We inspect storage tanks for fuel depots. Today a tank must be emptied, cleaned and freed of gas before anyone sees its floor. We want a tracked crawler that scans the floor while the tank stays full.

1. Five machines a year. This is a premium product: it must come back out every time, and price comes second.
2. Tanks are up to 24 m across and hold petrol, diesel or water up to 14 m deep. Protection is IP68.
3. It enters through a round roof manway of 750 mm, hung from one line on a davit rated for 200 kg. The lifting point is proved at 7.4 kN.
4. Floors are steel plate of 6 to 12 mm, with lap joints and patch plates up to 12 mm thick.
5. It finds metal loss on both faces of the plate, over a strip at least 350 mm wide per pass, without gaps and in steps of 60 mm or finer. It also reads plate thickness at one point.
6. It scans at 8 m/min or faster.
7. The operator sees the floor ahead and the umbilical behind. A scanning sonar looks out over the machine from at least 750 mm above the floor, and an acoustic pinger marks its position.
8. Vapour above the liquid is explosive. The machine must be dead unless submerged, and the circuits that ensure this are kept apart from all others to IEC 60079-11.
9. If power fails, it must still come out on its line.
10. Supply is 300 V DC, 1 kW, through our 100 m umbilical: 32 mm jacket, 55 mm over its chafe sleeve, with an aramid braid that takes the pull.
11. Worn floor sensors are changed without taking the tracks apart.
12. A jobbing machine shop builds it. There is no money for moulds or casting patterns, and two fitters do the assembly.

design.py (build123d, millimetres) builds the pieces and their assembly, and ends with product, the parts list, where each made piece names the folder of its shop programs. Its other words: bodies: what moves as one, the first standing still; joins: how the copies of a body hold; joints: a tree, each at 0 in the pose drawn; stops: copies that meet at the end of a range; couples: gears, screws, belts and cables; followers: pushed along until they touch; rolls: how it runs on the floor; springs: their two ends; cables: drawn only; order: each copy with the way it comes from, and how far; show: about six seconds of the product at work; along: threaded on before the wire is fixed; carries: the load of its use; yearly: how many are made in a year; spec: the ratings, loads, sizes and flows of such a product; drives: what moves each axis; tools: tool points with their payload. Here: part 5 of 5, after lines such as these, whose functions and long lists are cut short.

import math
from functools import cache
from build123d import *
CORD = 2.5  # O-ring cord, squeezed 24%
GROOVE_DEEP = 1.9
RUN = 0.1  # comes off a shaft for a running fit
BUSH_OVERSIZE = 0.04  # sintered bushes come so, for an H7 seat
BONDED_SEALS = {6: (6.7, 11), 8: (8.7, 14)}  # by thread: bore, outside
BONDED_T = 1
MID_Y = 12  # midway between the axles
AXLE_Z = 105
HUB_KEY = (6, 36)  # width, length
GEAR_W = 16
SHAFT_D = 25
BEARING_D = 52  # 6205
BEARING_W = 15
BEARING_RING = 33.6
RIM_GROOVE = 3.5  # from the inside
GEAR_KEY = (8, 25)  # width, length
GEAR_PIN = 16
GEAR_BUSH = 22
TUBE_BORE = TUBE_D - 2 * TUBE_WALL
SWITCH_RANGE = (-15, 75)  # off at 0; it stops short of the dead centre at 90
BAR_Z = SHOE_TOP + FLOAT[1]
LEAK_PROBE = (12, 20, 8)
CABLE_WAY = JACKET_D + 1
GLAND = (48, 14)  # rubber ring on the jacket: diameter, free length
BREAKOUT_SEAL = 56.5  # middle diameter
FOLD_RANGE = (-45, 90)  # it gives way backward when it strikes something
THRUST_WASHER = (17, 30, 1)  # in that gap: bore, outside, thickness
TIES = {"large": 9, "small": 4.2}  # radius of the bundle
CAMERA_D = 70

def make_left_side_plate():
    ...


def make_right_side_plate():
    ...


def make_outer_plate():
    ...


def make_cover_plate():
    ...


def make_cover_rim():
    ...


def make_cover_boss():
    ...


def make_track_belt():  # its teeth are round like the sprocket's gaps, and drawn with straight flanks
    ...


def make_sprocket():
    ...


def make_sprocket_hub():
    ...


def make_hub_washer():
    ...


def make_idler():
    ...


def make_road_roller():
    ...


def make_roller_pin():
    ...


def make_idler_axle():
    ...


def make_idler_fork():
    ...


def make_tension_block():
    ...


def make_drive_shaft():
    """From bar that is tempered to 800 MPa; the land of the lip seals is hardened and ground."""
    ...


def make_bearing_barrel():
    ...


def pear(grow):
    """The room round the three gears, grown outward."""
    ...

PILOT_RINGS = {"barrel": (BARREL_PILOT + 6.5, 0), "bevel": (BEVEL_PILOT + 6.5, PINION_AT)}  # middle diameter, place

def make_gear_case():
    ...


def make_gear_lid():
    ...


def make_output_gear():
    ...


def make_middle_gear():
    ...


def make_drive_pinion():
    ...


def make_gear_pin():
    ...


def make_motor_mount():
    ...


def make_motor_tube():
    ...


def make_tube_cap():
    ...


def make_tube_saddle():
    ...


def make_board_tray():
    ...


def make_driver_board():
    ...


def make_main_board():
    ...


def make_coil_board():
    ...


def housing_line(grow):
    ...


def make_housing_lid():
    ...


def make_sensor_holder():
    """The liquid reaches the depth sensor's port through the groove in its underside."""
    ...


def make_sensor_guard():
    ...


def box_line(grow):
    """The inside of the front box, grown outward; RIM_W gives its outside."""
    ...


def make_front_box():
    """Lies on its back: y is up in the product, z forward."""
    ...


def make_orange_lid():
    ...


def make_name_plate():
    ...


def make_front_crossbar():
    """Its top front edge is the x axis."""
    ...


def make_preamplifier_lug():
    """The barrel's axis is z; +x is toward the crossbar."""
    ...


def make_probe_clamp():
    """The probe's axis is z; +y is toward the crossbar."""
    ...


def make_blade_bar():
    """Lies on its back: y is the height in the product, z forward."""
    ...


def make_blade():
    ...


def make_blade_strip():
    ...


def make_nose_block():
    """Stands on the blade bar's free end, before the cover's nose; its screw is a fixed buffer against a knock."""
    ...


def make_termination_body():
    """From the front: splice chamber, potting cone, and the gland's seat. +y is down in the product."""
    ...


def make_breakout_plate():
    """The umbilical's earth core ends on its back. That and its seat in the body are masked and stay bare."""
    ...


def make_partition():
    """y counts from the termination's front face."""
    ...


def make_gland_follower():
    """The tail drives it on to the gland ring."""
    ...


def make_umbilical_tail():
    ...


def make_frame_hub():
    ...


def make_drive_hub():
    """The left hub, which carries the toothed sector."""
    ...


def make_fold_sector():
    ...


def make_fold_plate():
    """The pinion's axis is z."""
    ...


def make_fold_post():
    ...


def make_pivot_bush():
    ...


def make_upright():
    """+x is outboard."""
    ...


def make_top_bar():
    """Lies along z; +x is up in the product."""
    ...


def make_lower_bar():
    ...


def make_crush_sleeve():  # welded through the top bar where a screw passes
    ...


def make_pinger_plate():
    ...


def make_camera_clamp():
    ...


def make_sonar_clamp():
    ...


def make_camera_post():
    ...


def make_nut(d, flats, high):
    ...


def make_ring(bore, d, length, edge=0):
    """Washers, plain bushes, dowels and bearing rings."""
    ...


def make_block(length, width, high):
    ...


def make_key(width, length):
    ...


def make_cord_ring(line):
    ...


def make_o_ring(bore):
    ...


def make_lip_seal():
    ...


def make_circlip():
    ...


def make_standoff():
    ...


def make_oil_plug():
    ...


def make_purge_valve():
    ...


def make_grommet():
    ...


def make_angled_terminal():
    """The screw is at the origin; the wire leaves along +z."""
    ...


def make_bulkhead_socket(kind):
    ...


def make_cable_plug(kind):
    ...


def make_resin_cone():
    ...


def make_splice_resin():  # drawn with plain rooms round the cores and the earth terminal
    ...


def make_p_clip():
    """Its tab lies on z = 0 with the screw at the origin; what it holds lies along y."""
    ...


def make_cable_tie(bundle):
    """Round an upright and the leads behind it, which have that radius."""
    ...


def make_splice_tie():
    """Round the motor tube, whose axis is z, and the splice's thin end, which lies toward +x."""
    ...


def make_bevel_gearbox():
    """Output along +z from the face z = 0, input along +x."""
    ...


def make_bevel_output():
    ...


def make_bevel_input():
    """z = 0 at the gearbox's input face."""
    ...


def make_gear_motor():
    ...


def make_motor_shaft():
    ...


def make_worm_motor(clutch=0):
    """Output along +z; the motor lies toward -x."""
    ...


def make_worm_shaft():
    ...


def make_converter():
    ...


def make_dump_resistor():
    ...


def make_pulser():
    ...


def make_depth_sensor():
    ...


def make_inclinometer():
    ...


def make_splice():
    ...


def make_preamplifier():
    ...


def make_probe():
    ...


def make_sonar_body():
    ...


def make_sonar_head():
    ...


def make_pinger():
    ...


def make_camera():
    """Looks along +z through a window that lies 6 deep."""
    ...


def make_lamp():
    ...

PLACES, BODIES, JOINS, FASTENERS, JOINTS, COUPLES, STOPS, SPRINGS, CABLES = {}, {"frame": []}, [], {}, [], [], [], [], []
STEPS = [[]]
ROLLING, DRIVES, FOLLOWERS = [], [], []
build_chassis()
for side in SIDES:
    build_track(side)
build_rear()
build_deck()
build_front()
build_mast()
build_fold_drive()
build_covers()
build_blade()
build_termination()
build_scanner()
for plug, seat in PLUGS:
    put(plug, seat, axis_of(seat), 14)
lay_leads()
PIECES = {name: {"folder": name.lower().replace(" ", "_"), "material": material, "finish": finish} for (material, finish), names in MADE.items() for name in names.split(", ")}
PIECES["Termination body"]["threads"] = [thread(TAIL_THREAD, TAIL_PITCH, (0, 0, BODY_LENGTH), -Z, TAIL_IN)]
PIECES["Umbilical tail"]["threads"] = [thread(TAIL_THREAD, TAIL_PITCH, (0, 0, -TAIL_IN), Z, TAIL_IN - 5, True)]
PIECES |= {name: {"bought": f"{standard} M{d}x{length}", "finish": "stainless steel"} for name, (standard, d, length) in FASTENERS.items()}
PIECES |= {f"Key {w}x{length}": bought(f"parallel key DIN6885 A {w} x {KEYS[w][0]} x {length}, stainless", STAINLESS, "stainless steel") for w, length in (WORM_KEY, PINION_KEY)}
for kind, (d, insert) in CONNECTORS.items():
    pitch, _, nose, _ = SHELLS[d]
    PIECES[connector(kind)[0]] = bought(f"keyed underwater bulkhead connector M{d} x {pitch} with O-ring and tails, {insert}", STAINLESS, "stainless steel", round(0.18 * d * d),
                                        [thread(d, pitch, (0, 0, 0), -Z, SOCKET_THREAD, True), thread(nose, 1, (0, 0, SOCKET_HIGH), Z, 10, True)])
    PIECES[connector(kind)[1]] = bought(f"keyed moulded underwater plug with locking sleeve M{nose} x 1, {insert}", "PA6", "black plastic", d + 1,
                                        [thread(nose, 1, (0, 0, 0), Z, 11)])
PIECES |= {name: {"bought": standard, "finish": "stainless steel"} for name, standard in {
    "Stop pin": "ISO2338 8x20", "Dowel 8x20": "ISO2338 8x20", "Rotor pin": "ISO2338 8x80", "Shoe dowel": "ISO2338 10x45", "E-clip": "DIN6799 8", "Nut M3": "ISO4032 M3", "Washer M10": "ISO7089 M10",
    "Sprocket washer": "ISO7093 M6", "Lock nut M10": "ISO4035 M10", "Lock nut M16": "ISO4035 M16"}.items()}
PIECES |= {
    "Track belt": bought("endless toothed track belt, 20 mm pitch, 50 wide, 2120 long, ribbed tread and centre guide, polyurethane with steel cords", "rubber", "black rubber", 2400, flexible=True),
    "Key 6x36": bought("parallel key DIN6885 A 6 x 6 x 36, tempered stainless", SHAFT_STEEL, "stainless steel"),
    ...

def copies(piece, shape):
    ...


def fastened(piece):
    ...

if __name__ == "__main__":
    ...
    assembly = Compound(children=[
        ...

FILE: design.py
        *copies("Grommet", make_grommet()),  # Grommet
        *copies("Converter", make_converter()),  # Converter
        *copies("Main board", make_main_board()),  # Main board
        *copies("Housing seal", make_cord_ring(housing_line(RIM_GROOVE))),  # Housing seal
        *copies("Housing lid", make_housing_lid()),  # Housing lid
        *copies("Bulkhead socket", make_bulkhead_socket("sensor")),  # Bulkhead socket
        *copies("Cable plug", make_cable_plug("sensor")),  # Cable plug
        *copies("Motor socket", make_bulkhead_socket("motor")),  # Motor socket
        *copies("Motor plug", make_cable_plug("motor")),  # Motor plug
        *copies("Data socket", make_bulkhead_socket("data")),  # Data socket
        *copies("Data plug", make_cable_plug("data")),  # Data plug
        *copies("Probe socket", make_bulkhead_socket("probe")),  # Probe socket
        *copies("Probe plug", make_cable_plug("probe")),  # Probe plug
        *copies("Drive socket", make_bulkhead_socket("drive")),  # Drive socket
        *copies("Drive plug", make_cable_plug("drive")),  # Drive plug
        *copies("Supply socket", make_bulkhead_socket("supply")),  # Supply socket
        *copies("Supply plug", make_cable_plug("supply")),  # Supply plug
        *copies("Interlock socket", make_bulkhead_socket("interlock")),  # Interlock socket
        *copies("Interlock plug", make_cable_plug("interlock")),  # Interlock plug
        *copies("Purge valve", make_purge_valve()),  # Purge valve
        *copies("Dump resistor", make_dump_resistor()),  # Dump resistor
        *copies("Leak probe", make_block(*LEAK_PROBE)),  # Leak probe
        *copies("Sensor holder", make_sensor_holder()),  # Sensor holder
        *copies("Depth sensor", make_depth_sensor()),  # Depth sensor
        *copies("Sensor guard", make_sensor_guard()),  # Sensor guard
        *copies("Inclinometer", make_inclinometer()),  # Inclinometer
        *copies("Left side plate", make_left_side_plate()),  # Left side plate
        *copies("Bearing barrel", make_bearing_barrel()),  # Bearing barrel
        *copies("Drive shaft", make_drive_shaft()),  # Drive shaft
        *copies("Bearing inner ring", make_ring(SHAFT_D, BEARING_RING, BEARING_W)),  # Bearing inner ring
        *copies("Bearing outer ring", make_ring(BEARING_RING + RUN, BEARING_D, BEARING_W, 0.3)),  # Bearing outer ring
        *copies("Circlip", make_circlip()),  # Circlip
        *copies("Lip seal", make_lip_seal()),  # Lip seal
        *copies("Gear case", make_gear_case()),  # Gear case
        *copies("Barrel seal", make_o_ring(PILOT_RINGS["barrel"][0] - CORD)),  # Barrel seal
        *copies("Bevel seal", make_o_ring(PILOT_RINGS["bevel"][0] - CORD)),  # Bevel seal
        *copies("Bevel gearbox", make_bevel_gearbox()),  # Bevel gearbox
        *copies("Bevel output", make_bevel_output()),  # Bevel output
        *copies("Bevel input", make_bevel_input()),  # Bevel input
        *copies("Bonded seal M6", make_ring(*BONDED_SEALS[6], BONDED_T)),  # Bonded seal M6
        *copies("Key 8x25", make_key(*GEAR_KEY)),  # Key 8x25
        *copies("Output gear", make_output_gear()),  # Output gear
        *copies("Drive pinion", make_drive_pinion()),  # Drive pinion
        *copies("Middle gear", make_middle_gear()),  # Middle gear
        *copies("Gear bush", make_ring(GEAR_PIN, GEAR_BUSH + BUSH_OVERSIZE, GEAR_W, 0.5)),  # Gear bush
        *copies("Gear pin", make_gear_pin()),  # Gear pin
        *copies("Bonded seal M8", make_ring(*BONDED_SEALS[8], BONDED_T)),  # Bonded seal M8
        *copies("Gear case seal", make_cord_ring(pear(RIM_GROOVE))),  # Gear case seal
        *copies("Gear lid", make_gear_lid()),  # Gear lid
        *copies("Oil plug", make_oil_plug()),  # Oil plug
        *copies("Motor mount", make_motor_mount()),  # Motor mount
        *copies("Gear motor", make_gear_motor()),  # Gear motor
        *copies("Motor shaft", make_motor_shaft()),  # Motor shaft
        *copies("Tube seal", make_o_ring(TUBE_BORE - 2 * GROOVE_DEEP)),  # Tube seal
        *copies("Motor tube", make_motor_tube()),  # Motor tube
        *copies("Tube saddle", make_tube_saddle()),  # Tube saddle
        *copies("Tube cap", make_tube_cap()),  # Tube cap
        *copies("Board tray", make_board_tray()),  # Board tray
        *copies("Standoff", make_standoff()),  # Standoff
        *copies("Nut M3", make_nut(3, 5.5, 2.4)),  # Nut M3
        *copies("Driver board", make_driver_board()),  # Driver board
        *copies("Roller pin", make_roller_pin()),  # Roller pin
        *copies("Tension block", make_tension_block()),  # Tension block
        *copies("Idler fork", make_idler_fork()),  # Idler fork
        *copies("Idler", make_idler()),  # Idler
        *copies("Idler axle", make_idler_axle()),  # Idler axle
        *copies("Lock nut M10", make_nut(10, 16, 5)),  # Lock nut M10
        *copies("Key 6x36", make_key(*HUB_KEY)),  # Key 6x36
        *copies("Sprocket hub", make_sprocket_hub()),  # Sprocket hub
        *copies("Hub washer", make_hub_washer()),  # Hub washer
        *copies("Sprocket", make_sprocket()),  # Sprocket
        *copies("Sprocket washer", make_ring(6.4, 18, 1.6)),  # Sprocket washer
        *copies("Road roller", make_road_roller()),  # Road roller
        *copies("Track belt", make_track_belt()),  # Track belt
        *copies("Outer plate", make_outer_plate()),  # Outer plate
        *copies("Right side plate", make_right_side_plate()),  # Right side plate
        *copies("Front box", make_front_box()),  # Front box
        *copies("Front crossbar", make_front_crossbar()),  # Front crossbar
        *copies("Coil board", make_coil_board()),  # Coil board
        *copies("Pulser", make_pulser()),  # Pulser
        *copies("Front box seal", make_cord_ring(box_line(RIM_GROOVE))),  # Front box seal
        *copies("Orange lid", make_orange_lid()),  # Orange lid
        *copies("Name plate", make_name_plate()),  # Name plate
        *copies("Top bar", make_top_bar()),  # Top bar
        *copies("Crush sleeve", make_crush_sleeve()),  # Crush sleeve
        *copies("Upright", make_upright()),  # Upright
        *copies("Lower bar", make_lower_bar()),  # Lower bar
        *copies("Pinger plate", make_pinger_plate()),  # Pinger plate
        *copies("Frame hub", make_frame_hub()),  # Frame hub
        *copies("Drive hub", make_drive_hub()),  # Drive hub
        *copies("Thrust washer", make_ring(*THRUST_WASHER)),  # Thrust washer
        *copies("Pinger", make_pinger()),  # Pinger
        *copies("Sonar clamp", make_sonar_clamp()),  # Sonar clamp
        *copies("Sonar", make_sonar_body()),  # Sonar
        *copies("Sonar head", make_sonar_head()),  # Sonar head
        *copies("Camera post", make_camera_post()),  # Camera post
        *copies("Camera clamp", make_camera_clamp()),  # Camera clamp
        *copies("Camera", make_camera()),  # Camera

        *copies("Camera window", make_ring(0, CAMERA_D - 12.2, 3)),  # Camera window
        *copies("P-clip", make_p_clip()),  # P-clip
        *copies("Lamp", make_lamp()),  # Lamp
        *copies("Small cable tie", make_cable_tie(TIES["small"])),  # Small cable tie
        *copies("Large cable tie", make_cable_tie(TIES["large"])),  # Large cable tie
        *copies("Pivot bush", make_pivot_bush()),  # Pivot bush
        *copies("Fold sector", make_fold_sector()),  # Fold sector
        *copies("Fold plate", make_fold_plate()),  # Fold plate
        *copies("Fold post", make_fold_post()),  # Fold post
        *copies("Fold motor", make_worm_motor()),  # Fold motor
        *copies("Fold shaft", make_worm_shaft()),  # Fold shaft
        *copies("Cover plate", make_cover_plate()),  # Cover plate
        *copies("Cover boss", make_cover_boss()),  # Cover boss
        *copies("Cover rim", make_cover_rim()),  # Cover rim
        *copies("Blade bar", make_blade_bar()),  # Blade bar
        *copies("Nose block", make_nose_block()),  # Nose block
        *copies("Blade", make_blade()),  # Blade
        *copies("Blade strip", make_blade_strip()),  # Blade strip
        *copies("Preamplifier lug", make_preamplifier_lug()),  # Preamplifier lug
        *copies("Probe clamp", make_probe_clamp()),  # Probe clamp
        *copies("Preamplifier", make_preamplifier()),  # Preamplifier
        *copies("Ultrasonic probe", make_probe()),  # Ultrasonic probe
        *copies("Termination body", make_termination_body()),  # Termination body
        *copies("Gland ring", make_ring(CABLE_WAY, GLAND[0] - 0.2, GLAND[1])),  # Gland ring
        *copies("Gland follower", make_gland_follower()),  # Gland follower
        *copies("Resin cone", make_resin_cone()),  # Resin cone
        *copies("Umbilical tail", make_umbilical_tail()),  # Umbilical tail
        *copies("Breakout plate", make_breakout_plate()),  # Breakout plate
        *copies("Partition", make_partition()),  # Partition
        *copies("Angled ring terminal", make_angled_terminal()),  # Angled ring terminal
        *copies("Splice resin", make_splice_resin()),  # Splice resin
        *copies("Breakout seal", make_o_ring(BREAKOUT_SEAL - CORD)),  # Breakout seal
        *copies("Cable splice", make_splice()),  # Cable splice
        *copies("Splice tie", make_splice_tie()),  # Splice tie
        *fastened("Countersunk screw M5x12"),  # Countersunk screw M5x12
        *fastened("Countersunk screw M6x16"),  # Countersunk screw M6x16
        *fastened("Countersunk screw M6x20"),  # Countersunk screw M6x20
        *fastened("Countersunk screw M6x25"),  # Countersunk screw M6x25
        *fastened("Countersunk screw M8x30"),  # Countersunk screw M8x30
        *fastened("Jack screw M10x50"),  # Jack screw M10x50
        *fastened("Set screw M5x6"),  # Set screw M5x6
        *fastened("Set screw M5x12"),  # Set screw M5x12
        *fastened("Set screw M6x10"),  # Set screw M6x10
        *fastened("Cap screw M3x6"),  # Cap screw M3x6
        *fastened("Cap screw M3x8"),  # Cap screw M3x8
        *fastened("Cap screw M3x20"),  # Cap screw M3x20
        *fastened("Cap screw M4x10"),  # Cap screw M4x10
        *fastened("Cap screw M4x12"),  # Cap screw M4x12
        *fastened("Cap screw M4x20"),  # Cap screw M4x20
        *fastened("Cap screw M5x10"),  # Cap screw M5x10
        *fastened("Cap screw M5x20"),  # Cap screw M5x20
        *fastened("Cap screw M5x35"),  # Cap screw M5x35
        *fastened("Cap screw M6x16"),  # Cap screw M6x16
        *fastened("Cap screw M6x20"),  # Cap screw M6x20
        *fastened("Cap screw M6x25"),  # Cap screw M6x25
        *fastened("Cap screw M6x30"),  # Cap screw M6x30
        *fastened("Cap screw M6x35"),  # Cap screw M6x35
        *fastened("Cap screw M6x70"),  # Cap screw M6x70
        *fastened("Cap screw M8x10"),  # Cap screw M8x10
        *fastened("Cap screw M8x40"),  # Cap screw M8x40
        *fastened("Cap screw M10x25"),  # Cap screw M10x25
        *fastened("Cap screw M10x30"),  # Cap screw M10x30
        *fastened("Cap screw M10x60"),  # Cap screw M10x60
        *fastened("Button screw M4x10"),  # Button screw M4x10
        *fastened("Button screw M4x16"),  # Button screw M4x16
        *fastened("Button screw M5x8"),  # Button screw M5x8
        *fastened("Button screw M5x12"),  # Button screw M5x12
        *fastened("Button screw M5x16"),  # Button screw M5x16
        *fastened("Button screw M6x16"),  # Button screw M6x16
        *fastened("Button screw M6x20"),  # Button screw M6x20
        *fastened("Button screw M6x25"),  # Button screw M6x25
        *fastened("Button screw M8x20"),  # Button screw M8x20
    ])

SCAN = 450
SPROCKET_DEGREES = math.degrees(SCAN / AXLE_Z)
product = {
    "name": "Tracked tank floor inspection crawler",
    "yearly": 5,
    "pieces": PIECES,
    "bodies": BODIES,
    "joins": JOINS,
    "joints": JOINTS,
    "stops": STOPS,
    "couples": COUPLES,
    "followers": FOLLOWERS,
    "springs": SPRINGS,
    "drives": DRIVES,
    "rolls": {"along": [0, -1, 0], "wheels": ROLLING},
    # Rails: 300 V DC 4 A from the umbilical feeds the converter. It is fused and cut outside the tank, by two contactors in series that the
    #   emergency stop and both depth sensors hold in. So nothing moves or is live where a hand can reach it; on the bench a test supply
    #   folds the frame.
    # Earth: the umbilical's earth core ends on the breakout plate, and goes on through the supply lead to a post in the main housing and a
    #   screw in its lid. Leads bond the housing, the termination's body and both side plates to the rear crossmember.
    # Depth sensors: each loop has its own lead, socket on the breakout plate, screened pair and barrier in the van, and enters neither housing.
    #   In the termination a partition and resin lie between each loop and all other cores.
    # 48 V 20 A from the converter feeds the main board, and through its two 10 A fuses the driver board in each motor tube. Above 52 V a
    #   chopper on the main board puts the dump resistor across it, which takes what the track motors give back when they brake or are towed.
    # 24 V 3 A for motors, from the main board: magnet motor or fold motor, never both, 1.2 A and 2.1 A peak; clutch, angle sensor and inclinometer, 0.4 A.
    # 24 V 3 A for sensors, from the main board: sonar, pinger, cameras, lamps and front box, 1.5 A in all, each behind a resettable fuse.
    #   Both stay off without the converter's power-good contact (enable lead), so that towing wakes nothing and the clutch stays open.
    # 5 V 0.5 A is made on each board for its controller, and the track motors' Hall sensors and encoders.
    # Track motors, 5.2 A and 10 A peak: driver board, phase lead and sensor lead; the left and right drive leads bring 48 V and RS-485.
    #   Neither track has a brake, so that it can be towed.
    # Motors, converter and resistor are sealed in, and give their heat through mount, tube and housing floor to the liquid.
    # Magnet motor and clutch: a bridge and a switch on the main board, magnet lead. Its angle sensor: angle lead.
    # Fold motor and its potentiometer: a bridge and an analogue input on the main board, fold lead.
    # Coils: eight leads to the junction, one screened cable to the coil board. Probe: preamplifier, two leads to the pulser.
    # Leaks: main housing, front box and both motor tubes each have an optical probe with a lead to their board, and a pressure sensor on that
    #   board. Each is pumped down through its valve, watched, and filled with nitrogen to 1.3 bar. The van cuts the 300 V when a probe is wet
    #   or a pressure drifts from what the temperature explains.
    # Sonar, pinger, cameras, lamps, inclinometer and front box: a lead each, to a socket of its own on the main housing.
    "cables": CABLES,
    "order": STEPS[0],
    "tools": [{"on": "Sensor bar-1", "at": [0, MID_Y, BAR_Z], "payload_kg": 0}],
    "carries": [{"on": ["Pole-1", "Pole-2"], "newtons": 7100}],  # the magnet's pull over a patch of 12 mm on a floor of 12, with the belts squeezed by 1
    "show": [{"move": {"magnet": SWITCH_RANGE[1], "sonar sweep": 180}, "seconds": 1.2},
             {"move": {"roll": SCAN, "left track": SPROCKET_DEGREES, "right track": SPROCKET_DEGREES, "sonar sweep": 540}, "seconds": 3, "steady": True},
             {"move": {"magnet": 0, "sonar sweep": 720}, "seconds": 1},
             {"move": {"mast": FOLD_RANGE[1]}, "seconds": 1.5}],
    "spec": {"grams": 145000,
             "volts": 300, "watts": 1000, "ip": 68,
             "loads": [{"on": "Tow eye-1", "newtons": 7400, "way": [0, 1, 0]},  # proof load; in use it bears the weight, 1.6 kN
                       {"joint": "left track", "newton_metres": 160}]},
}
